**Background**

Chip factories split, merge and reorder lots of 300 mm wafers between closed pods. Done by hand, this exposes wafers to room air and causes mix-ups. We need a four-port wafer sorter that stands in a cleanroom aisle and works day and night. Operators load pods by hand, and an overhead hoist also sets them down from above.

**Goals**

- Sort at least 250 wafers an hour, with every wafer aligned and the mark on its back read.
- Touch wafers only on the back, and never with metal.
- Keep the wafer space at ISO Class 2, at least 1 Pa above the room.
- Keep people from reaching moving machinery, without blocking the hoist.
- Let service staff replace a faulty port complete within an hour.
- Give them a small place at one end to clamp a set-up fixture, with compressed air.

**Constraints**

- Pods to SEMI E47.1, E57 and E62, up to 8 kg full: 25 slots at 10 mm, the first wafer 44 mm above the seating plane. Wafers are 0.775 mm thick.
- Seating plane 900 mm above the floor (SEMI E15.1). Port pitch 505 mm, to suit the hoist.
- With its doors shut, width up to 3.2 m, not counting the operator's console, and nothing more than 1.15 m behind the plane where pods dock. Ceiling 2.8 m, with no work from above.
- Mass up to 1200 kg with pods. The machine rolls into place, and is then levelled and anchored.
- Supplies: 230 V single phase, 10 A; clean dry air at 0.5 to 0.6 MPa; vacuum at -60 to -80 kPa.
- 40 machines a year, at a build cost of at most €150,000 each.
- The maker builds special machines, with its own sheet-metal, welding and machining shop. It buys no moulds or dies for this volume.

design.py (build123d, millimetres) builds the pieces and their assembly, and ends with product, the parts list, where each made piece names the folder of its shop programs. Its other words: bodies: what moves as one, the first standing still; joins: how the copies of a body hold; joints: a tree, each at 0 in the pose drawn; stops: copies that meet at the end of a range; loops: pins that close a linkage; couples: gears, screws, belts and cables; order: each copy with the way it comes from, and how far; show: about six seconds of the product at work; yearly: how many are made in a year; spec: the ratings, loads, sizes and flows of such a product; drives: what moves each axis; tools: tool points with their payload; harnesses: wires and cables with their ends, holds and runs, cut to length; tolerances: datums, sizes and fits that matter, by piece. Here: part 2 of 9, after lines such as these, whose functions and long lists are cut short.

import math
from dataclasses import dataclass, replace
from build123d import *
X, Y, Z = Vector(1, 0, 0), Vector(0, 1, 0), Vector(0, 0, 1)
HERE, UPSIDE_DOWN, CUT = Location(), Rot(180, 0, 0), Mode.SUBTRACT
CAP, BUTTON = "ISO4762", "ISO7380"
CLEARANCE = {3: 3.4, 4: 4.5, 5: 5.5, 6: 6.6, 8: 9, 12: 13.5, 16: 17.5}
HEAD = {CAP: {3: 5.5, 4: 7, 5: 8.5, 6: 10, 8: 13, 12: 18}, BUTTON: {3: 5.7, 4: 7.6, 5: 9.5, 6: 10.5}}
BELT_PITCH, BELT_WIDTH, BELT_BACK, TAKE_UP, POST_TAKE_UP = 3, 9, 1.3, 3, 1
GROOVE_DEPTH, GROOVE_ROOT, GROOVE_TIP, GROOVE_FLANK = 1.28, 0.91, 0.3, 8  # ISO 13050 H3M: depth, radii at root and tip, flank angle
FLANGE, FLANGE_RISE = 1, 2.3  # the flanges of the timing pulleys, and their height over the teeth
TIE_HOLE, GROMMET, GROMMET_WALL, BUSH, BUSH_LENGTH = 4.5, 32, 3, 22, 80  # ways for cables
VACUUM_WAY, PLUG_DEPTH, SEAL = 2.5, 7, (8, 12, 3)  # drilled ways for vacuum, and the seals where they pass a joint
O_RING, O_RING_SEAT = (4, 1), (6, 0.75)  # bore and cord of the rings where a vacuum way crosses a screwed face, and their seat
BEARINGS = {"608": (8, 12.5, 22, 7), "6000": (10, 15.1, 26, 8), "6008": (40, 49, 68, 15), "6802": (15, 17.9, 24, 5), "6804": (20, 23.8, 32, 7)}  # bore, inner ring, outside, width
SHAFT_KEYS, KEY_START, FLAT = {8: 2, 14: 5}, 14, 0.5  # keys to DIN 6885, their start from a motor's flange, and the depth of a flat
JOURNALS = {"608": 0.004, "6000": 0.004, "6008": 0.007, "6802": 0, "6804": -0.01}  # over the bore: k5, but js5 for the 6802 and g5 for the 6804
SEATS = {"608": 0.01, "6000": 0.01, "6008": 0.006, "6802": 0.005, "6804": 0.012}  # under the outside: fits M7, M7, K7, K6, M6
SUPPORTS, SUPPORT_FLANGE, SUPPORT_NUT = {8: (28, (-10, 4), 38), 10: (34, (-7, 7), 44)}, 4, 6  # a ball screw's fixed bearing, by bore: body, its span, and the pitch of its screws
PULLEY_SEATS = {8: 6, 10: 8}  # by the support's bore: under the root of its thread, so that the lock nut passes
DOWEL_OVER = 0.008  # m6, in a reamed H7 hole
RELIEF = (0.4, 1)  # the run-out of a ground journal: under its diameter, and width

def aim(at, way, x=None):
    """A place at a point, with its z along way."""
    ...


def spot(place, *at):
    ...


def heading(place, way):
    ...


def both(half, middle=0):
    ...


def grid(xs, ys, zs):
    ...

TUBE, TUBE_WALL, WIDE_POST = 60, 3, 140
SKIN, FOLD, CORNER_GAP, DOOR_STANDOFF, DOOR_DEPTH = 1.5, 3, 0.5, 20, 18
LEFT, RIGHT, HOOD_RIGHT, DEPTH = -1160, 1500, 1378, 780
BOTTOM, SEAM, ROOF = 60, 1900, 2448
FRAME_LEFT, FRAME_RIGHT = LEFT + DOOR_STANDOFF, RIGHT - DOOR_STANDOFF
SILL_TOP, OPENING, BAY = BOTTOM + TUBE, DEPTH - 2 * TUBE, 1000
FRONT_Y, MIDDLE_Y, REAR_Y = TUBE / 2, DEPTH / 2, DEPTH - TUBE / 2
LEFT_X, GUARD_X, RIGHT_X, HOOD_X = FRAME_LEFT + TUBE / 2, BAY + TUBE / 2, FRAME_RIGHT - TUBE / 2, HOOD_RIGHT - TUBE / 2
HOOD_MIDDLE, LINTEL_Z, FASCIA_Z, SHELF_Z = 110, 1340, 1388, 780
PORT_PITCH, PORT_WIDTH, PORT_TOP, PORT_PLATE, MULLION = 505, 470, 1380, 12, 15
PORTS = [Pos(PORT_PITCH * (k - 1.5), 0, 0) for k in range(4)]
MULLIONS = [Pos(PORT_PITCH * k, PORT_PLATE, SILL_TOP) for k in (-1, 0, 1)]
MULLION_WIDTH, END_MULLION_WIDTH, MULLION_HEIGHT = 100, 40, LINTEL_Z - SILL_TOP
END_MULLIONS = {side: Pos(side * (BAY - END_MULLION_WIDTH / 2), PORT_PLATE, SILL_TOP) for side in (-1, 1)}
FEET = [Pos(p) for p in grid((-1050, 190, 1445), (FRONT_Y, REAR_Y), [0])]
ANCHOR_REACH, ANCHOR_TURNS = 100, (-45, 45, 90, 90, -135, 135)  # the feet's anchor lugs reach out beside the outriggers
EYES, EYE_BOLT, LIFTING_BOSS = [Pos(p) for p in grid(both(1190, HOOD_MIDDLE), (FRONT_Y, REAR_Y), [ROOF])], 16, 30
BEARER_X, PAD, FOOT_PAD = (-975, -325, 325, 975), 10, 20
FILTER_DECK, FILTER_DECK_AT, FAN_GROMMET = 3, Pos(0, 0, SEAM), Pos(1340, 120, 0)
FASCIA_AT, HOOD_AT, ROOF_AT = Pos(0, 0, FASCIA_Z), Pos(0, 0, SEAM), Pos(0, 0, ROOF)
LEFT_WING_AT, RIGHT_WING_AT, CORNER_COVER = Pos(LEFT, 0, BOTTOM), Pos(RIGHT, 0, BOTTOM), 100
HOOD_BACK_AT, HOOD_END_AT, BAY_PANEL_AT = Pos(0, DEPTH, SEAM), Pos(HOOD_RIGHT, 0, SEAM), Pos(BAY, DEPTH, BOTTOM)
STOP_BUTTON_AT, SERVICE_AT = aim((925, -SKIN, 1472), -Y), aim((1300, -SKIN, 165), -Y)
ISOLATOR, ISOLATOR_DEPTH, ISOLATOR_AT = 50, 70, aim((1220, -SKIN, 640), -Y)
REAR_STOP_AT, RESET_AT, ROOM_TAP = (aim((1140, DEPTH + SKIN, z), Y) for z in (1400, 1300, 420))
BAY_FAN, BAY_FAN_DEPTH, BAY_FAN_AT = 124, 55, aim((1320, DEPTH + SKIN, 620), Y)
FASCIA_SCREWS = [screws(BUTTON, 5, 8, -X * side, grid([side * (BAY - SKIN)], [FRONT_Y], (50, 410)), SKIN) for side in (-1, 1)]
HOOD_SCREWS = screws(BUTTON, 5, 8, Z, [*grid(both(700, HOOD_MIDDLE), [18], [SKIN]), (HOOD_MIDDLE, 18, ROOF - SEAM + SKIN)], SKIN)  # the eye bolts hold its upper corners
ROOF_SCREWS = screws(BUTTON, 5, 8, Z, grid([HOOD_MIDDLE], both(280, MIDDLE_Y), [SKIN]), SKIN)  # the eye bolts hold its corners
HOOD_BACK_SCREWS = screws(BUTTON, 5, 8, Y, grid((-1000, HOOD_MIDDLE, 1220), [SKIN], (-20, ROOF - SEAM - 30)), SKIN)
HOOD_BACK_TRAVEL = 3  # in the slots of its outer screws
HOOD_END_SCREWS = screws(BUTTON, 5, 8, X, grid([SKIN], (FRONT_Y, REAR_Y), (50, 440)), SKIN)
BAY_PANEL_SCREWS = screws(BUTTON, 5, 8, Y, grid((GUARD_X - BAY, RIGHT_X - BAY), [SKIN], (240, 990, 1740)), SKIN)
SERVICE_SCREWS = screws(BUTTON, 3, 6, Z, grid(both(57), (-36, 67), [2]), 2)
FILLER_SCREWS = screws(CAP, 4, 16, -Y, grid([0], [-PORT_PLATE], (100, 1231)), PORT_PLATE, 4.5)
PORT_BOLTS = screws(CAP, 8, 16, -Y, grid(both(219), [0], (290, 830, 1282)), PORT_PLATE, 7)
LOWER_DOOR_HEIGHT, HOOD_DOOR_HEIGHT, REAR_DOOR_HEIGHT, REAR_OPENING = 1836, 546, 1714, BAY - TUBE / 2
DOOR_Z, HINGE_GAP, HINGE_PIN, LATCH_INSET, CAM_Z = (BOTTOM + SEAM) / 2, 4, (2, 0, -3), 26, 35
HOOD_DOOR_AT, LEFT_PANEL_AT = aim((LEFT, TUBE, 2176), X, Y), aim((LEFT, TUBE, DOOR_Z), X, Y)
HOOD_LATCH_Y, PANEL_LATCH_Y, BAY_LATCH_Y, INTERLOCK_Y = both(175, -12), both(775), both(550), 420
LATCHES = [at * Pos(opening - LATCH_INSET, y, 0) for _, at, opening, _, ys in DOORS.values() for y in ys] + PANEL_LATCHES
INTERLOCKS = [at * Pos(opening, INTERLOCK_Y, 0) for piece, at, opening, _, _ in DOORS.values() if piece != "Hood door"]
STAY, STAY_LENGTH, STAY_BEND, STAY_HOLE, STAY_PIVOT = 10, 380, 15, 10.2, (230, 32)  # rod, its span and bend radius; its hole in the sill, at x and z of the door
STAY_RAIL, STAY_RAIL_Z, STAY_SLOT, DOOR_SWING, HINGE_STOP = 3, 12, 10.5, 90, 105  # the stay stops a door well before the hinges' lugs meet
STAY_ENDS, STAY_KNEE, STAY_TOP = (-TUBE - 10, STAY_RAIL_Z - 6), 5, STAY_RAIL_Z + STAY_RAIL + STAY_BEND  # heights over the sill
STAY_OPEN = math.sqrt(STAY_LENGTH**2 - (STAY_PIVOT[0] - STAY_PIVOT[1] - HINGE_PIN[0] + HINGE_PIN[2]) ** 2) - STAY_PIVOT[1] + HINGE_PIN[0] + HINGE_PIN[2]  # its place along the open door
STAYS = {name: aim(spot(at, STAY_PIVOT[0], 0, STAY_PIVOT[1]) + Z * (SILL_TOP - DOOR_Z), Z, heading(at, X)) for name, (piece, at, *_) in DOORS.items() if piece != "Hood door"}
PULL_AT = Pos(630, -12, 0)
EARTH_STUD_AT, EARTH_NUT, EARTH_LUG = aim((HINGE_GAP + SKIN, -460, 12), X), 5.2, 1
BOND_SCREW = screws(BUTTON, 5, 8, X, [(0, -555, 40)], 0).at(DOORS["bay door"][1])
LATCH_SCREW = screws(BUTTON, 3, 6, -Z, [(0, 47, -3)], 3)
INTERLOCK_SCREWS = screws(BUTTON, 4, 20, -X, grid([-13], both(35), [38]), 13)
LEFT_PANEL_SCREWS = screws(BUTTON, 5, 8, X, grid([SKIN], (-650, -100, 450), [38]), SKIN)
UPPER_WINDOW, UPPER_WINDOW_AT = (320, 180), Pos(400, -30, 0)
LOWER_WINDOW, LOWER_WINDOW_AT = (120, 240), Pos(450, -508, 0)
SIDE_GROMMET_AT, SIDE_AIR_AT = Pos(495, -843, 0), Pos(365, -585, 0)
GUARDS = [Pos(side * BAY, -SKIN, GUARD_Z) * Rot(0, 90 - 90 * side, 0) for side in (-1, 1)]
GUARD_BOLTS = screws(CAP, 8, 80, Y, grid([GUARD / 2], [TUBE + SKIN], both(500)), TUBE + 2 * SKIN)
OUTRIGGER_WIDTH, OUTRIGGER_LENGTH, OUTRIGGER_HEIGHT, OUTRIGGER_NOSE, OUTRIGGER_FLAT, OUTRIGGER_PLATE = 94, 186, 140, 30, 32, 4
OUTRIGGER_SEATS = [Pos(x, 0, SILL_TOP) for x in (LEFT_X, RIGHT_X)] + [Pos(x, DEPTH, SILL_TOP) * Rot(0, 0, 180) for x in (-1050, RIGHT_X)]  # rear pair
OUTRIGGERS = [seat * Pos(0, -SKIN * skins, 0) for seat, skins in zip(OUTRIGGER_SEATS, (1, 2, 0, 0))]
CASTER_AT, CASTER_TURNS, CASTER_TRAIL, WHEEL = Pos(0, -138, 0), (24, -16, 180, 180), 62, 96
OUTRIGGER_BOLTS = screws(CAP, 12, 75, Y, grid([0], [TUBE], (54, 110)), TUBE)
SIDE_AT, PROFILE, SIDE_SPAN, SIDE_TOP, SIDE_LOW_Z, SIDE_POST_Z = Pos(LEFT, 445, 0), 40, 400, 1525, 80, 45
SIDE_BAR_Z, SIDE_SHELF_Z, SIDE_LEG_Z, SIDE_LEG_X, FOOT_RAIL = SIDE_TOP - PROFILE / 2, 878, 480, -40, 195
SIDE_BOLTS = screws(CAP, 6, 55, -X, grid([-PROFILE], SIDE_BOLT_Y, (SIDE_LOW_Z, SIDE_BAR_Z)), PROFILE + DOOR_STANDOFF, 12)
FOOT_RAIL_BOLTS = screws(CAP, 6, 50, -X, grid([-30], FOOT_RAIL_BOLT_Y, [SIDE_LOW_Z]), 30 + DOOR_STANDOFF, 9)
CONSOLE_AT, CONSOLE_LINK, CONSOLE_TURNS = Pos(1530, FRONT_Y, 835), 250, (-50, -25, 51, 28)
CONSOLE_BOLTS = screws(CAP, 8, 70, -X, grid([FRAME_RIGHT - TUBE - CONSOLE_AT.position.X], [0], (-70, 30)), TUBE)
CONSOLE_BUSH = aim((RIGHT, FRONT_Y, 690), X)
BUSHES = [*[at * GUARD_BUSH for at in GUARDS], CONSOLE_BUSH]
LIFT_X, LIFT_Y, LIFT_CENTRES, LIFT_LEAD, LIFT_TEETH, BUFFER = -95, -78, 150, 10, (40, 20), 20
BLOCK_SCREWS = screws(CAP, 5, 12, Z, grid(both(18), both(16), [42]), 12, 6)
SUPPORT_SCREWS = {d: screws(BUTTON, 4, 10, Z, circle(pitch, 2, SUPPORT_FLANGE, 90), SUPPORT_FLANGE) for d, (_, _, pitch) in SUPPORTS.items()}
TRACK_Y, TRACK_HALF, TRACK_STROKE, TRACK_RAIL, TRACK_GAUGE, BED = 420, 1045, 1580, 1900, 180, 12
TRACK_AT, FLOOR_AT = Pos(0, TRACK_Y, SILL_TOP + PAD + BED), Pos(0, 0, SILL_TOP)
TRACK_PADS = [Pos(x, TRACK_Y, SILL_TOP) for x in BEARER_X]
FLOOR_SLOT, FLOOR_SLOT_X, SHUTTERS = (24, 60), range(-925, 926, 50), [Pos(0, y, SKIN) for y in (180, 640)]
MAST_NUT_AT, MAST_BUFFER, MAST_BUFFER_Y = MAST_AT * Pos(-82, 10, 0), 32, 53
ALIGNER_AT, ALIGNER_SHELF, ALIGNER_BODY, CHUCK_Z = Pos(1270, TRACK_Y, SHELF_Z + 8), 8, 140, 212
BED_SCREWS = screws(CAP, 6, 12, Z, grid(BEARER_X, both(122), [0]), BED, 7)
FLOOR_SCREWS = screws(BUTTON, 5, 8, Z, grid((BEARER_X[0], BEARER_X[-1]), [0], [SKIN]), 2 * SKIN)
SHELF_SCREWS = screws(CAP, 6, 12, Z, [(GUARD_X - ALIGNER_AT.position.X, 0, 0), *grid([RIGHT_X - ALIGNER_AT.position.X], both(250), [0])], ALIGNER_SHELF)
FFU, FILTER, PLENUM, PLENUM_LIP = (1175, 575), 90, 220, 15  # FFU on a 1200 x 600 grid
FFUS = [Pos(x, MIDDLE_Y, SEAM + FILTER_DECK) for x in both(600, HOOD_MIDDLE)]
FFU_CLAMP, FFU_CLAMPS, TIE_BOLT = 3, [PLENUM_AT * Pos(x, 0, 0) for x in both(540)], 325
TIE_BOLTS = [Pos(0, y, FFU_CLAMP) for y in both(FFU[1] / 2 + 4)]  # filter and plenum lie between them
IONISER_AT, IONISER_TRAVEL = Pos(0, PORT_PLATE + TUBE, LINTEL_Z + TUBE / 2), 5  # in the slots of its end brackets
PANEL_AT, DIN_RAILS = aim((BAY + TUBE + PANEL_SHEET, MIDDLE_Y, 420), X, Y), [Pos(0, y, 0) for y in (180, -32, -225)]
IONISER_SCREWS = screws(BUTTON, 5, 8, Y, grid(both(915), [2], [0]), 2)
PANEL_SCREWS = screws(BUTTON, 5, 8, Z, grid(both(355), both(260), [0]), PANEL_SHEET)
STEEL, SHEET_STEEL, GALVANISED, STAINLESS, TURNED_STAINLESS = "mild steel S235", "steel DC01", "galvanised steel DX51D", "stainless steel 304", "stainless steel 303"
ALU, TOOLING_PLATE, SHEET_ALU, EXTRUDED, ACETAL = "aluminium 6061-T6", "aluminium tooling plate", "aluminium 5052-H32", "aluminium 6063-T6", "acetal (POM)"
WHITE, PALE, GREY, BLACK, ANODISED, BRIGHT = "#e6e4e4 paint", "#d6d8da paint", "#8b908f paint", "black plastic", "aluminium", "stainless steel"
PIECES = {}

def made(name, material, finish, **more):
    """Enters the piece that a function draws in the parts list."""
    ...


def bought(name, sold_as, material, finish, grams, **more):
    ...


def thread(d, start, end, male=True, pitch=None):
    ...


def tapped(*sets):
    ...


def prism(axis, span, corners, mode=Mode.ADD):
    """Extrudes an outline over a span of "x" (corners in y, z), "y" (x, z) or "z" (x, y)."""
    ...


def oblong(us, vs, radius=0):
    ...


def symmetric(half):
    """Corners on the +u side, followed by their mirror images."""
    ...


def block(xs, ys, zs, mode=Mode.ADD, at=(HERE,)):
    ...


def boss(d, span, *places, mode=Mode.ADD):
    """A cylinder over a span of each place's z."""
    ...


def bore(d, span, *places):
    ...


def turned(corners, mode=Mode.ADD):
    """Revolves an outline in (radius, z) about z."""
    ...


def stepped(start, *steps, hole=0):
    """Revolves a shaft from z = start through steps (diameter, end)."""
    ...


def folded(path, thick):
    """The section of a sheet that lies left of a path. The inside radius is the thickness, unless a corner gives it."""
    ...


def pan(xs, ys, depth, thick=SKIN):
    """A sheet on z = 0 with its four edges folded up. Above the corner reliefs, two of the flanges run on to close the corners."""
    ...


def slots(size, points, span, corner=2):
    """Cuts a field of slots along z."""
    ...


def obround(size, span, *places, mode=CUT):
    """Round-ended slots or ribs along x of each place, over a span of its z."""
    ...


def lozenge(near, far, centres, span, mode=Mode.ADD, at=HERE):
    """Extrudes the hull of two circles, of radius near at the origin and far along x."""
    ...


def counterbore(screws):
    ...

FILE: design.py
def clear(*sets):
    """Clearance holes and counterbores."""
    for s in sets:
        bore(CLEARANCE[s.d], (-s.grip, 0), *s.seats)
        if s.sunk:
            bore(counterbore(s), (-s.sunk, 0), *s.seats)


def tap(*sets):
    for s in sets:
        bore(s.d, (-s.depth, -s.grip), *s.seats)


def screw_slots(fixing, travel, along=X, room=0):
    """Slotted clearance holes and counterbores; room is kept over the screws' heads."""
    seats = [aim(seat.position, heading(seat, Z), along) for seat in fixing.seats]
    for d, span in ((CLEARANCE[fixing.d], (-fixing.grip, 0)), (counterbore(fixing), (-fixing.sunk, room))):
        obround((d + travel, d), span, *seats)


def clear_long(fixing, travel, fixed_x=None):
    """Clearance holes of a long piece: slots along x take up the scatter of their distance, and the holes at fixed_x stay round."""
    for seat in fixing.seats:
        if seat.position.X == fixed_x:
            bore(CLEARANCE[fixing.d], (-fixing.grip, 0), seat)
        else:
            obround((CLEARANCE[fixing.d] + travel, CLEARANCE[fixing.d]), (-fixing.grip, 0), seat)


def motor_slots(pilot, fixing, at, along=X, room=0):
    """A motor slides in these to tension its belt."""
    obround((pilot + TAKE_UP, pilot), (0, fixing.grip), aim(at.position, heading(at, Z), along))
    screw_slots(fixing.at(at), TAKE_UP, along, room)


def tie_holes(thick, *seats, d=TIE_HOLE):
    """Two holes at each seat, through which a tie goes round the bundle."""
    bore(d, (-thick, 0), *[seat * Pos(0, y, 0) for seat in seats for y in both(d)])


def tie_eyes(thick, *seats):
    """A cross hole behind each seat on a plate's edge."""
    bore(TIE_HOLE, both(thick), *[seat * aim((0, 0, -TIE_HOLE), Y) for seat in seats])


def tie_bridges(*seats):
    """A cast bridge that stands 4 above a face, with its top at each seat."""
    block(both(8), both(3), (-6, 0), at=seats)
    block(both(3), both(3), (-4, -2), CUT, seats)


def bearing_seat(size):
    """The bore for an outer ring. Of a thin bearing only one ring is tight, so that its balls keep their play."""
    return BEARINGS[size][2] - SEATS[size]


def journal(size):
    return BEARINGS[size][0] + JOURNALS[size]


def run_out(size, start):
    """The step of a shaft between a journal and its shoulder."""
    return BEARINGS[size][0] - RELIEF[0], start + RELIEF[1]


def dowel_holes(d, depth, *floors):
    """Blind reamed holes, with the drill's point under them."""
    bore(d, (0, depth), *floors)
    with Locations(*[at * UPSIDE_DOWN for at in floors]):
        Cone(d / 2, 0, 0.3 * d, align=(Align.CENTER, Align.CENTER, Align.MIN), mode=CUT)


def gallery(plug, to):
    """A vacuum way, drilled from a mouth that a set screw shuts."""
    bore(VACUUM_WAY, (-(Vector(to) - plug.position).length, 0), plug)
    bore(4, (-PLUG_DEPTH, 2), plug)


def tip_radius(teeth):
    return teeth * BELT_PITCH / math.tau - 0.38


def drum_size(teeth):
    return round(2 * (tip_radius(teeth) - GROOVE_DEPTH) - 0.3, 1)


def flange_size(teeth):
    return round(2 * (tip_radius(teeth) + FLANGE_RISE))


def tooth_turns(teeth, phase=0.5):
    """The angles of the grooves; the first lies so many pitches past x."""
    return [360 * (k + phase) / teeth for k in range(teeth)]


def toothed(teeth, span, phase=0.5):
    """Adds the teeth for a 3M belt round a rim: round roots, straight flanks and rounded tips."""
    tip, flank = tip_radius(teeth), math.radians(GROOVE_FLANK)
    apex = tip - GROOVE_DEPTH + GROOVE_ROOT - GROOVE_ROOT / math.sin(flank)
    slant = math.sqrt(tip**2 - (apex * math.sin(flank)) ** 2) - apex * math.cos(flank)
    out, side = apex + slant * math.cos(flank), slant * math.sin(flank)
    groove = [(Vector(out, -side), GROOVE_TIP), (Vector(apex, 0), GROOVE_ROOT), (Vector(out, side), GROOVE_TIP)]
    corners = [(point.rotate(Axis.Z, turn), radius) for turn in tooth_turns(teeth, phase) for point, radius in groove]
    prism("z", span, [(point.X, point.Y, radius) for point, radius in corners])


def flanged(teeth, span, flanges=2):
    """The steps of a timing pulley's rim: a flange, the drum under the teeth, and the second flange."""
    return [(flange_size(teeth), span[0]), (drum_size(teeth), span[1]), (flange_size(teeth), span[1] + FLANGE)][: flanges + 1]


def set_screw_hole(z, reach, way=X):
    bore(4, (0, reach), aim((0, 0, z), way))


# ---------------------------------------------------------------- Standard and catalogue parts
def make_screw(kind, d, length):
    head = HEAD[kind][d] / 2
    high = d if kind == CAP else 0.55 * d
    with BuildPart() as part:
        crown = [(head, high)] if kind == CAP else [(0.95 * head, 0.35 * high), (0.45 * head, high)]
        turned([(0, -length), (d / 2, -length), (d / 2, 0), (head, 0), *crown, (0, high)])
        with BuildSketch(Plane.XY.offset(high)):
            RegularPolygon((0.4 if kind == CAP else 0.3) * d, 6, major_radius=False)
        extrude(amount=-0.55 * high, mode=CUT)
    return part.part


def make_set_screw():
    """It is set with thread locker in a hub, and with sealant where it shuts a vacuum way."""
    with BuildPart() as part:
        turned([(0, -5), (1.5, -5), (2, -4.5), (2, 0), (0, 0)])
        with BuildSketch():
            RegularPolygon(1, 6, major_radius=False)
        extrude(amount=-2, mode=CUT)
    return part.part


def make_nut(d, flats, high):
    with BuildPart() as part:
        with BuildSketch():
            RegularPolygon(flats / 2, 6, major_radius=False)
        extrude(amount=high)
        edge = high / 5
        turned([(d / 2, 0), (flats / 2 - 0.1, 0), (0.6 * flats, edge), (0.6 * flats, high - edge), (flats / 2 - 0.1, high), (d / 2, high)], Mode.INTERSECT)
    return part.part


def make_slotted_nut(d, outside, high, slot):
    """DIN 981, with its flat side on z = 0."""
    with BuildPart() as part:
        turned([(d / 2, 0), (outside / 2 - 0.3, 0), (outside / 2, 0.3), (outside / 2, high - 1), (outside / 2 - 2, high), (d / 2, high)])
        block(both(1.5), both(slot / 2), (0, high), CUT, [Rot(0, 0, 90 * k) * Pos(outside / 2, 0, 0) for k in range(4)])
    return part.part


def make_dowel(d, length):
    with BuildPart() as part:
        boss(d + DOWEL_OVER, (0, length))
        chamfer(part.edges().filter_by(GeomType.CIRCLE), d / 10)
    return part.part


def make_o_ring():
    with BuildPart() as part:
        Torus(sum(O_RING) / 2, O_RING[1] / 2)
    return part.part


def make_bearing_ring(size, outer):
    inside, middle, outside, width = BEARINGS[size]
    with BuildPart() as part:
        stepped(0, (outside if outer else middle, width), hole=middle + 0.1 if outer else inside)
    return part.part


PIECES.update({"Set screw": {"bought": "ISO4026 M4x5"}, "Earth nut": {"bought": "ISO4032 M6"}, "Dowel": {"bought": "ISO2338 3x10"}, "Stop pin": {"bought": "ISO2338 5x12"}, "O-ring": {"bought": "ORING 4x1"}})
bought("Post nut", "bearing lock nut DIN 981 KM0, M10 x 0.75", STAINLESS, BRIGHT, 4, threads=[thread(10, (0, 0, 0), (0, 0, 4), False, 0.75)])
bought("Shaft nut", "bearing lock nut DIN 981 KM7, M35 x 1.5", STAINLESS, BRIGHT, 60, threads=[thread(35, (0, 0, 0), (0, 0, 8), False, 1.5)])
PIECES.update({f"Bearing {size} {ring}": {"bought": f"BEARING {size}"} for size in BEARINGS for ring in ("inner", "outer")})
GUIDE = "linear guide size 20, rail and sealed blocks"


def guide_rail(length, fixing):
    """Its holes lie at a pitch of 60; those that take no screw are capped, and left out here"""
    with BuildPart() as part:
        prism("x", both(length / 2), symmetric([(10, 0), (10, 7), (7.5, 9.5), (7.5, 11.5), (10, 14), (10, 17.5)]))
        clear(fixing)
    return part.part


@bought("Guide block", GUIDE, STEEL, BRIGHT, 300, threads=tapped(BLOCK_SCREWS))
def make_guide_block():
    with BuildPart() as part:
        block(both(25.5), both(22), (4.6, 30))
        block(both(38.5), both(21.5), (4.6, 29))  # end caps with wipers
        boss(6, (38.5, 45), aim((0, 0, 24), X))  # grease nipple
        prism("x", both(38.5), symmetric([(10.05, 0), (10.05, 7.05), (7.55, 9.55), (7.55, 11.45), (10.05, 13.95), (10.05, 17.55)]), CUT)
        tap(BLOCK_SCREWS)
    return part.part


def motor_case(square, length, pilot, shaft, fixing):
    """The flange face is z = 0 and the shaft points along z."""
    with BuildPart() as part:
        prism("z", (22 - length, 0), oblong(both(square / 2), both(square / 2), 4))
        boss(square - 2, (-length, 22 - length))  # encoder cap
        boss(pilot - 0.04, (0, 2.5))
        bore(shaft + 0.1, (-20, 2.5))
        tap(fixing)
    return part.part


def motor_shaft(d, length):
    with BuildPart() as part:
        boss(d, (-20, length))
        block((-d / 2 - 0.4 * SHAFT_KEYS[d], 0), both(SHAFT_KEYS[d] / 2), (KEY_START, length - 1))
    return part.part


def keyway(shaft, length):
    block((-shaft / 2 - 0.5 * SHAFT_KEYS[shaft], 0), both(SHAFT_KEYS[shaft] / 2), (0, length), CUT)


def pulley_seat(d):
    """The step of a ball screw's lower end, up to the thread for the lock nut."""
    return PULLEY_SEATS[d], SUPPORTS[d][1][0] - SUPPORT_NUT


def pulley_flat(d, span):
    """The flat on a ball screw's lower end, for the set screw of its pulley."""
    block((d / 2 - FLAT, d), both(d), span, CUT)


SUPPORT = "fixed support for a ball screw, bore {}: preloaded pair of angular contact bearings in a flanged housing, with lock nut, {} kN static thrust"


def support_thread(d, male):
    low = SUPPORTS[d][1][0]
    return [thread(d, (0, 0, low + 2 * male), (0, 0, low - SUPPORT_NUT), male, 1)]  # on the screw it runs out under the bearing


@bought("Lift support", SUPPORT.format(8, 2.5), "steel C45", "black paint", 60)
@bought("Mast support", SUPPORT.format(10, 4), "steel C45", "black paint", 90)
def make_support(d):
    body, span, pitch = SUPPORTS[d]
    with BuildPart() as part:
        boss(body - 0.02, span)
        for turn in (90, 270):
            lozenge(body / 2 + 2, 5, pitch / 2, (0, SUPPORT_FLANGE), at=Rot(0, 0, turn))
        bore(d + 4.1, span)
        clear(SUPPORT_SCREWS[d])
    return part.part


@bought("Lift support rings", SUPPORT.format(8, 2.5), "steel C45", BRIGHT, 14, threads=support_thread(8, False))
@bought("Mast support rings", SUPPORT.format(10, 4), "steel C45", BRIGHT, 17, threads=support_thread(10, False))
def make_support_rings(d):
    """The inner rings are drawn as one with the lock nut that clamps them to the screw's shoulder"""
    low, high = SUPPORTS[d][1]
    with BuildPart() as part:
        stepped(low - SUPPORT_NUT, (d + 8, low - 0.5), (d + 4, high + 0.5), hole=d)
    return part.part


def pulley(teeth, shaft, hub, keyed=False):
    """A stock pulley: its hub stands on z = 0, and its teeth lie between two flanges."""
    low, high = 8, 19
    with BuildPart() as part:
        stepped(0, (hub, low - FLANGE), *flanged(teeth, (low, high)))
        toothed(teeth, (low, high))
        bore(shaft, (0, high + FLANGE))
        set_screw_hole(4, hub / 2)
        if keyed:
            keyway(shaft, high + FLANGE)
    return part.part


def belt(teeth, centres):
    """The back of a timing belt, lying on the tips of both pulleys; its teeth are left off"""
    near, far = map(tip_radius, teeth)
    with BuildPart() as part:
        lozenge(near + BELT_BACK, far + BELT_BACK, centres, (0, BELT_WIDTH))
        lozenge(near, far, centres, (0, BELT_WIDTH), CUT)
    return part.part


def cylinder_case(section, length, piston, rod, stroke, fixing):
    """The front face is z = 0; the rod leaves along z."""
    with BuildPart() as part:
        prism("z", (-length, 0), oblong(both(section[0] / 2), both(section[1] / 2), 2))
        bore(piston, (-18 - stroke, -12))
        bore(rod + 0.1, (-12, 0))
        clear(fixing)
    return part.part


def piston_rod(piston, rod, stroke, reach):
    stepped(-18 - stroke, (piston - 0.1, -12 - stroke), (rod, reach))


def rod_nut(flats, span):
    """The nut that comes on a threaded rod; it is locked against what the rod screws into."""
    with BuildSketch(Plane.XY.offset(span[0])) as sketch:
        RegularPolygon(flats / 2, 6, major_radius=False)
    extrude(sketch.sketch, span[1] - span[0])


def buffer(high):
    with BuildPart() as part:
        turned([(0, -8), (2.5, -8), (2.5, 0), (7.5, 0), (7.5, high - 1), (6.5, high), (0, high)])
    return part.part


@bought("Buffer", "urethane stud buffer 15 x 20 M5, Shore A 90", "rubber PU", "black rubber", 8, threads=[thread(5, (0, 0, 0), (0, 0, -8))])
def make_buffer():
    return buffer(BUFFER)


@bought("Tall buffer", "urethane stud buffer 15 x 32 M5, Shore A 90", "rubber PU", "black rubber", 11, threads=[thread(5, (0, 0, 0), (0, 0, -8))])
def make_tall_buffer():
    return buffer(MAST_BUFFER)


# ---------------------------------------------------------------- Frame: sawn tube, MIG welded, pads milled, powder coated
def lengthwise(y, z, start=FRAME_LEFT):
    return aim((start, y, z), X)


def crosswise(xs, z):
    return [aim((x, TUBE, z), Y) for x in xs]


POST, HOOD_POST = SEAM - TUBE - SILL_TOP, ROOF - TUBE - SEAM
SILL_Z, RAIL_Z, ROOF_RAIL_Z = BOTTOM + TUBE / 2, SEAM - TUBE / 2, ROOF - TUBE / 2
MEMBERS = {  # width, length, places
    "Sill": (TUBE, FRAME_RIGHT - FRAME_LEFT, [lengthwise(y, SILL_Z) for y in (FRONT_Y, REAR_Y)]),
    "Bearer": (TUBE, OPENING, crosswise(BEARER_X, SILL_Z)),
    "Front wide post": (WIDE_POST, POST, [Pos(FRAME_LEFT + WIDE_POST / 2, FRONT_Y, SILL_TOP)]),
    "Rear wide post": (WIDE_POST, POST, [Pos(FRAME_LEFT + WIDE_POST / 2, REAR_Y, SILL_TOP)]),
    "Guard post": (TUBE, POST, [Pos(GUARD_X, FRONT_Y, SILL_TOP)]),
    "Bay post": (TUBE, POST, [Pos(GUARD_X, REAR_Y, SILL_TOP)]),
    "Front corner post": (TUBE, POST, [Pos(RIGHT_X, FRONT_Y, SILL_TOP)]),
    "Rear corner post": (TUBE, POST, [Pos(RIGHT_X, REAR_Y, SILL_TOP)]),
    "Door post": (TUBE, POST, [Pos(0, REAR_Y, SILL_TOP)]),
    "Side rail": (TUBE, OPENING, crosswise([LEFT_X], SILL_Z) + crosswise([LEFT_X], SIDE_BAR_Z + SILL_Z - SIDE_LOW_Z)),
    "Shelf rail": (TUBE, OPENING, crosswise((GUARD_X, RIGHT_X), SHELF_Z - TUBE / 2)),
    "Lintel": (TUBE, 2 * BAY, [lengthwise(PORT_PLATE + TUBE / 2, LINTEL_Z + TUBE / 2, -BAY)]),
    "Front top rail": (TUBE, FRAME_RIGHT - FRAME_LEFT, [lengthwise(FRONT_Y, RAIL_Z)]),
    "Rear top rail": (TUBE, FRAME_RIGHT - FRAME_LEFT, [lengthwise(REAR_Y, RAIL_Z)]),
    "Bay sill": (TUBE, OPENING, crosswise([RIGHT_X], SILL_Z)),
    "Cross tube": (TUBE, OPENING, crosswise((LEFT_X, HOOD_MIDDLE, RIGHT_X), RAIL_Z)),
    "Hood hinge post": (TUBE, HOOD_POST, [Pos(LEFT_X, FRONT_Y, SEAM)]),
    "Hood latch post": (TUBE, HOOD_POST, [Pos(LEFT_X, REAR_Y, SEAM)]),
    "Hood post": (TUBE, HOOD_POST, [Pos(HOOD_X, y, SEAM) for y in (FRONT_Y, REAR_Y)]),
    "Front roof rail": (TUBE, HOOD_RIGHT - FRAME_LEFT - FOLD, [lengthwise(FRONT_Y, ROOF_RAIL_Z)]),
    "Rear roof rail": (TUBE, HOOD_RIGHT - FRAME_LEFT, [lengthwise(REAR_Y, ROOF_RAIL_Z)]),
    "Roof tube": (TUBE, OPENING, crosswise((LEFT_X, HOOD_MIDDLE, HOOD_X), ROOF_RAIL_Z)),
}
FRAME_TAPS = [
    *[s.at(FASCIA_AT) for s in FASCIA_SCREWS], HOOD_SCREWS.at(HOOD_AT), ROOF_SCREWS.at(ROOF_AT), HOOD_BACK_SCREWS.at(HOOD_BACK_AT),
    HOOD_END_SCREWS.at(HOOD_END_AT), BAY_PANEL_SCREWS.at(BAY_PANEL_AT), FILLER_SCREWS.at(*MULLIONS), BOND_SCREW,
    INTERLOCK_SCREWS.at(*INTERLOCKS), LEFT_PANEL_SCREWS.at(LEFT_PANEL_AT), SIDE_BOLTS.at(SIDE_AT), FOOT_RAIL_BOLTS.at(SIDE_AT),
    FLOOR_SCREWS.at(*SHUTTERS).at(FLOOR_AT), SHELF_SCREWS.at(ALIGNER_AT), IONISER_SCREWS.at(IONISER_AT), PANEL_SCREWS.at(PANEL_AT),
]
SLEEVES = {8: ("Small sleeve", 16, 3), 12: ("Large sleeve", 22, 4)}  # tube and wall by bolt size; they keep the frame from being crushed
CAM_SLOT, CAM_SLOTS, VENT = (68, 5), [latch * aim((LATCH_INSET, 0, CAM_Z), -X) for latch in LATCHES], 3.5
FRAME_BOLTS = [GUARD_BOLTS.at(*GUARDS), OUTRIGGER_BOLTS.at(*OUTRIGGER_SEATS), CONSOLE_BOLTS.at(CONSOLE_AT)]


def on_member(name, seats, depth=0):
    """Those of the seats that lie on a frame tube, in its own frame."""
    width, length, places = MEMBERS[name]
    near = [place.inverse() * seat for place in places for seat in seats]
    inside = [(spot(seat, 0, 0, -depth - 1), seat) for seat in near]
    return list({tuple(round(v) for v in p): seat for p, seat in inside if abs(p.X) < width / 2 and abs(p.Y) < TUBE / 2 and 0 < p.Z < length}.values())


def member(name):
    """A frame tube along z, with the holes of all that is fixed to it."""
    width, length, _ = MEMBERS[name]
    with BuildPart() as part:
        with BuildSketch():
            RectangleRounded(width, TUBE, 2 * TUBE_WALL)
            RectangleRounded(width - 2 * TUBE_WALL, TUBE - 2 * TUBE_WALL, TUBE_WALL, mode=CUT)
        extrude(amount=length)
        for s in FRAME_TAPS:
            if seats := on_member(name, s.seats, s.grip):
                tap(replace(s, seats=seats))
        for s in FRAME_BOLTS:
            if seats := on_member(name, s.seats):
                bore(SLEEVES[s.d][1] + 0.25, (-TUBE, 0), *seats)
        for seat in on_member(name, CAM_SLOTS):
            obround(CAM_SLOT, (-TUBE_WALL, 0), seat)
        if seats := on_member(name, [foot * aim((0, 0, BOTTOM), -Z) for foot in FEET]):
            bore(18, (-TUBE_WALL, 0), *seats)
        if seats := on_member(name, EYES):
            bore(LIFTING_BOSS + 0.25, (-TUBE, 0), *seats)
        if seats := on_member(name, STAYS.values()):
            bore(STAY_HOLE, (-TUBE, 0), *seats)
        if seats := on_member(name, BUSHES, DOOR_STANDOFF):
            bore(BUSH, (-BUSH_LENGTH, 0), *seats)
        if name == "Cross tube":
            bore(VENT, (-TUBE_WALL, 0), aim((0, TUBE / 2, length / 2), Y))
    return part.part


@made("Sill", STEEL, WHITE)
def make_sill():
    return member("Sill")


@made("Bearer", STEEL, WHITE)
def make_bearer():
    return member("Bearer")


@made("Front wide post", STEEL, WHITE)
def make_front_wide_post():
    return member("Front wide post")


@made("Rear wide post", STEEL, WHITE)
def make_rear_wide_post():
    return member("Rear wide post")


@made("Guard post", STEEL, WHITE)
def make_guard_post():
    return member("Guard post")


@made("Bay post", STEEL, WHITE)
def make_bay_post():
    return member("Bay post")


@made("Front corner post", STEEL, WHITE)
def make_front_corner_post():
    return member("Front corner post")


@made("Rear corner post", STEEL, WHITE)
def make_rear_corner_post():
    return member("Rear corner post")


@made("Door post", STEEL, WHITE)
def make_door_post():
    return member("Door post")


@made("Side rail", STEEL, WHITE)
def make_side_rail():
    return member("Side rail")


@made("Shelf rail", STEEL, WHITE)
def make_shelf_rail():
    return member("Shelf rail")


@made("Lintel", STEEL, WHITE)
def make_lintel():
    return member("Lintel")


@made("Front top rail", STEEL, WHITE)
def make_front_top_rail():
    return member("Front top rail")


@made("Rear top rail", STEEL, WHITE)
def make_rear_top_rail():
    return member("Rear top rail")


@made("Bay sill", STEEL, WHITE)
def make_bay_sill():
    return member("Bay sill")


@made("Cross tube", STEEL, WHITE)
def make_cross_tube():
    return member("Cross tube")


@made("Hood hinge post", STEEL, WHITE)
def make_hood_hinge_post():
    return member("Hood hinge post")


@made("Hood latch post", STEEL, WHITE)
def make_hood_latch_post():
    return member("Hood latch post")


@made("Hood post", STEEL, WHITE)
def make_hood_post():
    return member("Hood post")


@made("Front roof rail", STEEL, WHITE)
def make_front_roof_rail():
    return member("Front roof rail")


@made("Rear roof rail", STEEL, WHITE)
def make_rear_roof_rail():
    return member("Rear roof rail")


@made("Roof tube", STEEL, WHITE)
def make_roof_tube():
    return member("Roof tube")


@made("Mullion", STEEL, WHITE)
def make_mullion():
    """Flat bar whose milled face takes two port plates, after SEMI E63."""
    with BuildPart() as part:
        block(both(MULLION_WIDTH / 2), (0, MULLION), (0, MULLION_HEIGHT))
        bore(8, (-PORT_PLATE - MULLION, 0), *PORT_BOLTS.at(*PORTS[1:3]).seen_from(MULLIONS[1]).seats)
        tap(FILLER_SCREWS)
    return part.part


@made("End mullion", STEEL, WHITE)
def make_end_mullion():
    with BuildPart() as part:
        block(both(END_MULLION_WIDTH / 2), (0, MULLION), (0, MULLION_HEIGHT))
        bore(8, (-PORT_PLATE - MULLION, 0), *PORT_BOLTS.at(PORTS[3]).seen_from(END_MULLIONS[1]).seats)
    return part.part


@made("Left end mullion", STEEL, WHITE)
def make_left_end_mullion():
    with BuildPart() as part:
        mirror(make_end_mullion(), Plane.YZ)
    return part.part


@made("Track pad", STEEL, WHITE)
def make_track_pad():
    with BuildPart() as part:
        block(both(20), both(138), (0, PAD))
        bore(6, (-BED - PAD, 0), *BED_SCREWS.at(TRACK_AT).seen_from(TRACK_PADS[0]).seats)
    return part.part


@made("Foot pad", STEEL, WHITE, threads=[thread(16, (0, 0, -FOOT_PAD), (0, 0, 0), male=False)])
def make_foot_pad():
    with BuildPart() as part:
        block(both(35), both(20), (-FOOT_PAD, 0))
        bore(16, (-FOOT_PAD, 0))
    return part.part


@made("Lifting boss", STEEL, WHITE)
def make_lifting_boss():
    with BuildPart() as part:
        boss(LIFTING_BOSS, (-TUBE, 0))
        bore(EYE_BOLT, (-34, 0))
    return part.part


@made("Small sleeve", STEEL, WHITE)
@made("Large sleeve", STEEL, WHITE)
def make_sleeve(bolt):
    _, d, wall = SLEEVES[bolt]
    with BuildPart() as part:
        stepped(-TUBE, (d, 0), hole=d - 2 * wall)
    return part.part


@made("Filter deck", STEEL, WHITE)
def make_filter_deck():
    """The ceiling on which both filters seal."""
    with BuildPart() as part:
        block((FRAME_LEFT, FRAME_RIGHT), (32, DEPTH), (0, FILTER_DECK))
        block(both(36), both(36), (0, FILTER_DECK), CUT, [Pos(p) for p in grid((LEFT_X, HOOD_X), (FRONT_Y, REAR_Y), [0])])
        slots((FFU[0] - 30, FFU[1] - 30), [tuple(at.position) for at in FFUS], (0, FILTER_DECK))
        bore(GROMMET, (0, FILTER_DECK), FAN_GROMMET)
        bore(6, (-TIE_BOLT, 0), *[FILTER_DECK_AT.inverse() * unit * clamp * bolt for unit in FFUS for clamp in FFU_CLAMPS for bolt in TIE_BOLTS])
    return part.part


@bought("Levelling foot", "anchoring levelling foot M16 x 80 with lock nut and a lug for an M12 floor anchor, 10 kN down, 4 kN up", STAINLESS, BRIGHT, 750, threads=[thread(16, (0, 0, BOTTOM - FOOT_PAD), (0, 0, 95))])
def make_levelling_foot():
    with BuildPart() as part:
        lozenge(30, 16, ANCHOR_REACH, (0, 12))
        turned([(0, 12), (22, 12), (11, 18), (11, 24), (8, 24), (8, 95), (0, 95)])
        rod_nut(24, (BOTTOM - FOOT_PAD - 8, BOTTOM - FOOT_PAD))
        bore(CLEARANCE[12], (0, 12), Pos(ANCHOR_REACH, 0))
    return part.part


@bought("Eye bolt", "eye bolt DIN 580 M16, 700 kg, 500 kg at 45 degrees", STEEL, "zinc steel", 280, threads=[thread(EYE_BOLT, (0, 0, 0), (0, 0, -27))])
def make_eye_bolt():
    with BuildPart() as part:
        turned([(0, -27), (EYE_BOLT / 2, -27), (EYE_BOLT / 2, 0), (17.5, 0), (17.5, 5), (12, 12), (0, 12)])
        with Locations(aim((0, 0, 32), Y)):
            Torus(24.5, 7)
    return part.part


# ---------------------------------------------------------------- Outriggers and casters
OUTRIGGER_PATH = [(0, OUTRIGGER_HEIGHT), (-OUTRIGGER_FLAT, OUTRIGGER_HEIGHT), (-OUTRIGGER_LENGTH, OUTRIGGER_NOSE), (-OUTRIGGER_LENGTH, 0)]
OUTRIGGER_INSIDE, OUTRIGGER_SOLE = OUTRIGGER_WIDTH / 2 - OUTRIGGER_PLATE, 16
CASTER = "swivel caster with M16 stem, 96 nylon wheel, 600 kg"


@made("Outrigger strap", STEEL, WHITE)
def make_outrigger_strap():
    with BuildPart() as part:
        prism("x", both(OUTRIGGER_INSIDE), folded(OUTRIGGER_PATH, OUTRIGGER_PLATE))
    return part.part


@made("Outrigger cheek", STEEL, WHITE)
def make_outrigger_cheek():
    top, shoulder, nose, toe = OUTRIGGER_PATH
    with BuildPart() as part:
        prism("x", both(OUTRIGGER_PLATE / 2), [top, (*shoulder, 2 * OUTRIGGER_PLATE), (*nose, 2 * OUTRIGGER_PLATE), toe, (0, 0)])
    return part.part


@made("Outrigger sole", STEEL, WHITE)
def make_outrigger_sole():
    """Its heel is bent up to take the bolts from the cabinet's post."""
    with BuildPart() as part:
        prism("x", both(OUTRIGGER_INSIDE), folded([(OUTRIGGER_PLATE - OUTRIGGER_LENGTH, 0), (0, 0, 26), (0, OUTRIGGER_HEIGHT - OUTRIGGER_PLATE)], OUTRIGGER_SOLE))
        bore(16, (0, OUTRIGGER_SOLE), CASTER_AT)
        tap(OUTRIGGER_BOLTS)
    return part.part


@bought("Caster stem", CASTER, STEEL, "zinc steel", 350, threads=[thread(16, (0, 0, 0), (0, 0, 20))])
def make_caster_stem():
    with BuildPart() as part:
        stepped(-34, (20, -14), (64, -6), (76, 0), (16, 20))
    return part.part


CASTER_AXLE = aim((0, -CASTER_TRAIL, WHEEL / 2 - SILL_TOP), X)


def caster_bell():
    with BuildPart() as part:
        turned([(0, -14), (36, -14, 6), (38, -46, 30), (47, -66, 20), (47, -100, 12), (0, -100)])
    return part.part


@bought("Caster body", CASTER, "aluminium A380", "#dcdad0 paint", 900)
def make_caster_body():
    with BuildPart() as part:
        prism("x", both(34), [(0, -14), (-48, -14, 12), (-CASTER_TRAIL - 32, -72, 20), (-CASTER_TRAIL - 14, -108, 16), (-38, -108, 12), (-26, -98, 12), (0, -98)])
        fillet(part.edges().filter_by(lambda e: abs(e.center().X) > 33 and e.center().Y < -1), 6)
        with Locations((0, 6, 0)):
            add(caster_bell())
        bore(WHEEL + 6, both(23), CASTER_AXLE)
        boss(12, both(34), CASTER_AXLE)
        boss(20, (34, 39), CASTER_AXLE, CASTER_AXLE * UPSIDE_DOWN)
        bore(20.1, (-34, -14))
        block((34, 50), both(14), (-68, -48), CUT, [Pos(0, 6, 0) * Rot(0, 0, a) for a in both(55, 90)])  # thumbwheel windows
    return part.part


@bought("Caster wheel", CASTER, "PA6", "#2c3cb0 plastic", 350)
def make_caster_wheel():
    with BuildPart() as part:
        turned([(6.05, -22.9), (WHEEL / 2, -22.9, 9), (WHEEL / 2, 22.9, 9), (6.05, 22.9)])
    return part.part


# ---------------------------------------------------------------- Skins: laser cut, folded, powder coated
@made("Left wing", SHEET_STEEL, WHITE)
def make_left_wing():
    with BuildPart() as part:
        prism("z", (0, SEAM - BOTTOM - 1), folded([(0, TUBE - 3), (0, -SKIN), (-BAY - LEFT, -SKIN)], SKIN))
        bore(BUSH + 1, (-BUSH_LENGTH, 0), LEFT_WING_AT.inverse() * BUSHES[0])
        clear(GUARD_BOLTS.at(GUARDS[0]).seen_from(LEFT_WING_AT), OUTRIGGER_BOLTS.at(OUTRIGGERS[0]).seen_from(LEFT_WING_AT))
    return part.part

@made("Right wing", SHEET_STEEL, WHITE)
def make_right_wing():
    own = RIGHT_WING_AT.inverse()
    with BuildPart() as part:
        block((BAY - RIGHT, -DOOR_STANDOFF), (-SKIN, 0), (0, SEAM - BOTTOM - 1))
        block(both(50), (-42, 58), both(5), CUT, [own * SERVICE_AT])
        bore(BUSH + 1, (-BUSH_LENGTH, 0), own * BUSHES[1])
        bore(ISOLATOR + 0.5, both(5), own * ISOLATOR_AT)
        block(both(2.1), (0, ISOLATOR / 2 + 2.5), both(5), CUT, [own * ISOLATOR_AT])
        clear(GUARD_BOLTS.at(own * GUARDS[1]), OUTRIGGER_BOLTS.at(own * OUTRIGGERS[1]))
        tap(SERVICE_SCREWS.at(own * SERVICE_AT))
    return part.part


@made("Corner cover", SHEET_STEEL, WHITE)
def make_corner_cover():
    """It laps over the right wing, to which it is bonded."""
    own = RIGHT_WING_AT.inverse()
    with BuildPart() as part:
        prism("z", (0, SEAM - BOTTOM - 1), folded([(-CORNER_COVER, -2 * SKIN), (0, -2 * SKIN), (0, TUBE - 3)], SKIN))
        block((-40, 0), (-23, 30), (-88, 58), CUT, [own * CONSOLE_AT])
        bore(BUSH, (-BUSH_LENGTH, 0), own * CONSOLE_BUSH)
        clear(OUTRIGGER_BOLTS.at(own * OUTRIGGERS[1]))
    return part.part


@made("Fascia", SHEET_STEEL, WHITE)
def make_fascia():
    with BuildPart() as part:
        prism("x", both(BAY - SKIN - FOLD), folded([(-SKIN, SEAM - FASCIA_Z - 2), (-SKIN, 0, FOLD), (PORT_PLATE, 0)], SKIN))
        prism("z", (20, 440), folded([(-BAY, 42), (-BAY, -SKIN, FOLD), (BAY, -SKIN, FOLD), (BAY, 42)], SKIN))
        bore(22.3, both(5), FASCIA_AT.inverse() * STOP_BUTTON_AT)
        clear(*FASCIA_SCREWS)
    return part.part


@made("Hood front", SHEET_STEEL, WHITE)
def make_hood_front():
    top, right, bend = ROOF - SEAM + SKIN, HOOD_RIGHT + SKIN, SKIN + FOLD
    with BuildPart() as part:
        prism("z", (bend, top - bend), folded([(LEFT, TUBE - 3), (LEFT, -SKIN, FOLD), (right, -SKIN, FOLD), (right, 15)], SKIN))
        prism("x", (LEFT + bend, right - bend), folded([(52, top), (-SKIN, top, FOLD), (-SKIN, top / 2)], SKIN))
        prism("x", (FRAME_LEFT + TUBE + 8, HOOD_RIGHT - TUBE - 8), folded([(-SKIN, top / 2), (-SKIN, 0, FOLD), (28, 0)], SKIN))
        bore(CLEARANCE[EYE_BOLT], both(5), *[HOOD_AT.inverse() * eye for eye in EYES])
        clear(HOOD_SCREWS)
    return part.part


@made("Roof", SHEET_STEEL, WHITE)
def make_roof():
    with BuildPart() as part:
        block((FRAME_LEFT, HOOD_RIGHT), (53, DEPTH), (0, SKIN))
        bore(CLEARANCE[EYE_BOLT], both(5), *[ROOF_AT.inverse() * eye for eye in EYES])
        clear(ROOF_SCREWS)
        slots((240, 11), grid([at.position.X + x for at in FFUS for x in (-260, 0, 260)], range(180, 601, 20), [0]), (0, SKIN), corner=0)  # air inlets
    return part.part


@made("Hood back", SHEET_STEEL, WHITE)
def make_hood_back():
    with BuildPart() as part:
        block((FRAME_LEFT, HOOD_RIGHT), (0, SKIN), (-35, ROOF - SEAM))
        clear_long(HOOD_BACK_SCREWS, HOOD_BACK_TRAVEL, HOOD_MIDDLE)
    return part.part


@made("Hood end", SHEET_STEEL, WHITE)
def make_hood_end():
    with BuildPart() as part:
        block((0, SKIN), (17, DEPTH), (FILTER_DECK + 1, ROOF - SEAM))
        clear(HOOD_END_SCREWS)
    return part.part


@made("Bay panel", SHEET_STEEL, WHITE)
def make_bay_panel():
    wide = FRAME_RIGHT - BAY
    with BuildPart() as part:
        prism("y", (0, SKIN), [(12, 0), (wide - 80, 0), (wide - 80, 205), (wide, 205), (wide, 1803), (12, 1803)])
        block(both(BAY_FAN / 2), both(BAY_FAN / 2), (-SKIN, 0), CUT, [BAY_PANEL_AT.inverse() * BAY_FAN_AT])
        for d, at in ((22.3, REAR_STOP_AT), (16.2, RESET_AT), (5, ROOM_TAP)):
            bore(d, (-SKIN, 0), BAY_PANEL_AT.inverse() * at)
        clear(BAY_PANEL_SCREWS)
    return part.part


@bought("Bay fan", "snap-in filter fan for a cut-out of 124, with louvres and finger guard, 24 V 5 W, 55 m3/h", "ABS V0", "#c4c6c4 plastic", 380)
def make_bay_fan():
    """It draws the air for the electrics up through the slots in their floor. Its inside is left out"""
    half = BAY_FAN / 2
    with BuildPart() as part:
        prism("z", (0, 6), oblong(both(half + 12), both(half + 12), 4))
        block(both(half - 0.1), both(half - 0.1), (-BAY_FAN_DEPTH, 0))
        block(both(half + 0.5), both(12), (-5, -SKIN))
        block(both(half - 4), both(3), (-BAY_FAN_DEPTH, 6), CUT, [Pos(0, y, 0) for y in range(-54, 55, 9)])
    return part.part


@made("Filler strip", ALU, WHITE)
def make_filler_strip():
    with BuildPart() as part:
        block(both((PORT_PITCH - PORT_WIDTH) / 2 - 2), (-PORT_PLATE, 0), (0, FASCIA_Z - SILL_TOP - 1))
        clear(FILLER_SCREWS)
    return part.part


def latch_holes(opening, ys):
    places = [Pos(opening - LATCH_INSET, y, 0) for y in ys]
    block(both(12), (-17, 39), (0, SKIN), CUT, places)
    tap(LATCH_SCREW.at(*places))


@made("Hood door", SHEET_STEEL, WHITE)
def make_hood_door():
    with BuildPart() as part:
        pan((HINGE_GAP, DEPTH - TUBE), both(HOOD_DOOR_HEIGHT / 2), DOOR_DEPTH)
        latch_holes(OPENING, HOOD_LATCH_Y)
        block(both(22), both(44), (0, SKIN), CUT, [PULL_AT])
    return part.part


@made("Bay door", SHEET_STEEL, WHITE)
def make_bay_door():
    with BuildPart() as part:
        pan((HINGE_GAP, DEPTH - TUBE - 3), both(LOWER_DOOR_HEIGHT / 2), DOOR_DEPTH)
        latch_holes(OPENING, BAY_LATCH_Y)
        bore(6, (-SKIN, 0), EARTH_STUD_AT)
    return part.part


@made("Rear door", SHEET_STEEL, WHITE)
def make_rear_door():
    with BuildPart() as part:
        pan((HINGE_GAP, REAR_OPENING - 3), both(REAR_DOOR_HEIGHT / 2), DOOR_DEPTH)
        latch_holes(REAR_OPENING, [0])
    return part.part


@made("Left panel", SHEET_STEEL, WHITE)
def make_left_panel():
    with BuildPart() as part:
        pan((0, DEPTH - TUBE), both(LOWER_DOOR_HEIGHT / 2), DOOR_DEPTH)
        block((0, SKIN), (-700, 490), (DOOR_DEPTH, 50))  # the front fold runs on along the post
        latch_holes(OPENING, PANEL_LATCH_Y)
        for (wide, high), at in ((UPPER_WINDOW, UPPER_WINDOW_AT), (LOWER_WINDOW, LOWER_WINDOW_AT)):
            slots((wide - 30, high - 30), [tuple(at.position)], (0, SKIN))
        bore(20, (0, SKIN), SIDE_GROMMET_AT)
        bore(14, (0, SKIN), SIDE_AIR_AT)
        clear(LEFT_PANEL_SCREWS, *[s.at(SIDE_AT).seen_from(LEFT_PANEL_AT) for s in (SIDE_BOLTS, FOOT_RAIL_BOLTS)])
    return part.part


def pane(size):
    with BuildPart() as part:
        prism("z", (-3, 0), oblong(both(size[0] / 2), both(size[1] / 2), 3))
    return part.part


@made("Upper side window", "acrylic", "#fa961e plastic")
def make_upper_side_window():
    return pane(UPPER_WINDOW)


@made("Lower side window", "acrylic", "#e07a22 plastic")
def make_lower_side_window():
    return pane(LOWER_WINDOW)


HINGE, LATCH = "weld-on lift-off hinge 60 with 105 degree stop, {} hand", "key-locking quarter-turn latch with ramped cam and bayonet housing"
KNUCKLE = aim(HINGE_PIN, Y)


@bought("Left frame leaf", HINGE.format("left"), STEEL, WHITE, 55)
@bought("Right frame leaf", HINGE.format("right"), STEEL, WHITE, 55)
def make_frame_leaf(hand):
    """The pin points along y for hand 1, and against it for -1."""
    knuckle = (-30 * hand, 0)
    with BuildPart() as part:
        block((0, 2), both(30), (1, 50))
        block((0, 2), knuckle, (-3, 1))
        boss(7, knuckle, KNUCKLE)
        boss(4, (0, 25 * hand), KNUCKLE)
        block((0, 3), knuckle, (-9, -2), at=[Pos(HINGE_PIN) * Rot(0, HINGE_STOP - 90, 0)])  # stop
    return part.part


@bought("Left door leaf", HINGE.format("left"), STEEL, WHITE, 25)
@bought("Right door leaf", HINGE.format("right"), STEEL, WHITE, 25)
def make_door_leaf(hand):
    knuckle = (0, 30 * hand)
    with BuildPart() as part:
        block((2.1, HINGE_GAP), both(30), (1, DOOR_DEPTH))
        block((2.1, HINGE_GAP), knuckle, (-3, 1))
        boss(7, knuckle, KNUCKLE)
        bore(4.1, knuckle, KNUCKLE)
    return part.part


@made("Door stay", STAINLESS, BRIGHT)
def make_door_stay():
    """Its long leg turns in both walls of the sill, down to the knee, and its short one runs in the door's rail. It lifts out before the door is taken off."""
    foot, tip = STAY_ENDS
    with BuildPart() as part:
        with BuildLine(Plane.XZ) as path:
            FilletPolyline((0, foot), (0, STAY_KNEE), (STAY_TOP - STAY_KNEE, STAY_TOP), (STAY_LENGTH, STAY_TOP), (STAY_LENGTH, tip), radius=STAY_BEND)
        with BuildSketch(Plane.XY.offset(foot)):
            Circle(STAY / 2)
        sweep(path=path.wire())
    return part.part


@made("Stay rail", STEEL, WHITE)
def make_stay_rail():
    """Stitch welded into the door; y runs inward from its outer face. The slot's near end stops the open door."""
    near, far = STAY_OPEN - STAY / 2, STAY_PIVOT[0] + STAY_LENGTH + STAY
    with BuildPart() as part:
        prism("z", both(STAY_RAIL / 2), oblong((round(near) - 15, far + 10), (SKIN, STAY_PIVOT[1] + 13), 3))
        obround((far - near, STAY_SLOT), both(STAY_RAIL / 2), Pos((near + far) / 2, STAY_PIVOT[1]))
    return part.part


@bought("Latch housing", LATCH, "zinc", "#9a9c9e paint", 120)
def make_latch_housing():
    with BuildPart() as part:
        prism("z", (-3, 0), oblong(both(18), both(56), 10))
        stepped(0, (23.8, 6), (18, CAM_Z - 2.1))
        prism("z", (SKIN, 4), oblong(both(15), both(6), 3))  # bayonet lugs
        bore(12.1, (-3, CAM_Z))
        clear(LATCH_SCREW)
    return part.part


@bought("Latch handle", LATCH, "zinc", "chrome", 70)
def make_latch_handle():
    with BuildPart() as part:
        prism("z", (-7, -3), oblong(both(9), (-48, 24), 6))
        boss(12, (-3, CAM_Z))
        block(both(1), both(4), (-7, -4), CUT)  # keyhole
        prism("z", both(2, CAM_Z), oblong((-9, LATCH_INSET + 10), both(8), 4))
        prism("x", (12, LATCH_INSET + 10), [(1, CAM_Z - 2), (-8, CAM_Z + 1), (-8, CAM_Z - 2)], CUT)  # the ramp draws the door in by 3
    return part.part


@bought("Door pull", "snap-in recessed pull 96 x 54", "ABS", BLACK, 25)
def make_door_pull():
    with BuildPart() as part:
        prism("z", (-2, 0), oblong(both(27), both(48), 4))
        block(both(22), both(44), (0, 17))
        block(both(22.5), both(12), (SKIN, 4))
        block(both(20), both(42), (-2, 15), CUT)
    return part.part


@bought("Door switch", "coded magnetic safety switch 24 V, two channels", "PBT-GF30", "#c0281e plastic", 70)
def make_door_switch():
    with BuildPart() as part:
        prism("x", (-13, 0), oblong(both(44), (23, 48), 3))
        clear(INTERLOCK_SCREWS)
    return part.part


@bought("Door magnet", "coded magnet for a safety switch", "PBT-GF30", "#c0281e plastic", 40)
def make_door_magnet():
    with BuildPart() as part:
        prism("z", (SKIN, 18), oblong((-22, -9), both(44), 3))
    return part.part


STOP_BUTTON = "emergency stop 22 mm, latching, two NC contacts 24 V, with yellow shroud"


@bought("Stop button body", STOP_BUTTON, "PA6", "#e8cf2a plastic", 70, threads=[thread(22, (0, 0, 0), (0, 0, -12), pitch=1.5)])
def make_stop_button_body():
    with BuildPart() as part:
        turned([(0, -45), (10, -45), (10, -12), (11, -12), (11, 0), (31, 0), (33, 16), (30, 16), (28, 4), (8, 4), (8, -10), (0, -10)])
    return part.part


@bought("Stop button head", STOP_BUTTON, "PA6", "#a81418 plastic", 20)
def make_stop_button_head():
    with BuildPart() as part:
        turned([(0, -5), (7.95, -5), (7.95, 18), (21, 18), (21, 32, 7), (0, 35)])
    return part.part


MAIN_SWITCH = "panel-mounted rotary isolating circuit breaker, two poles, 230 V 10 A, with shrouded terminals, earth terminal and padlockable knob"
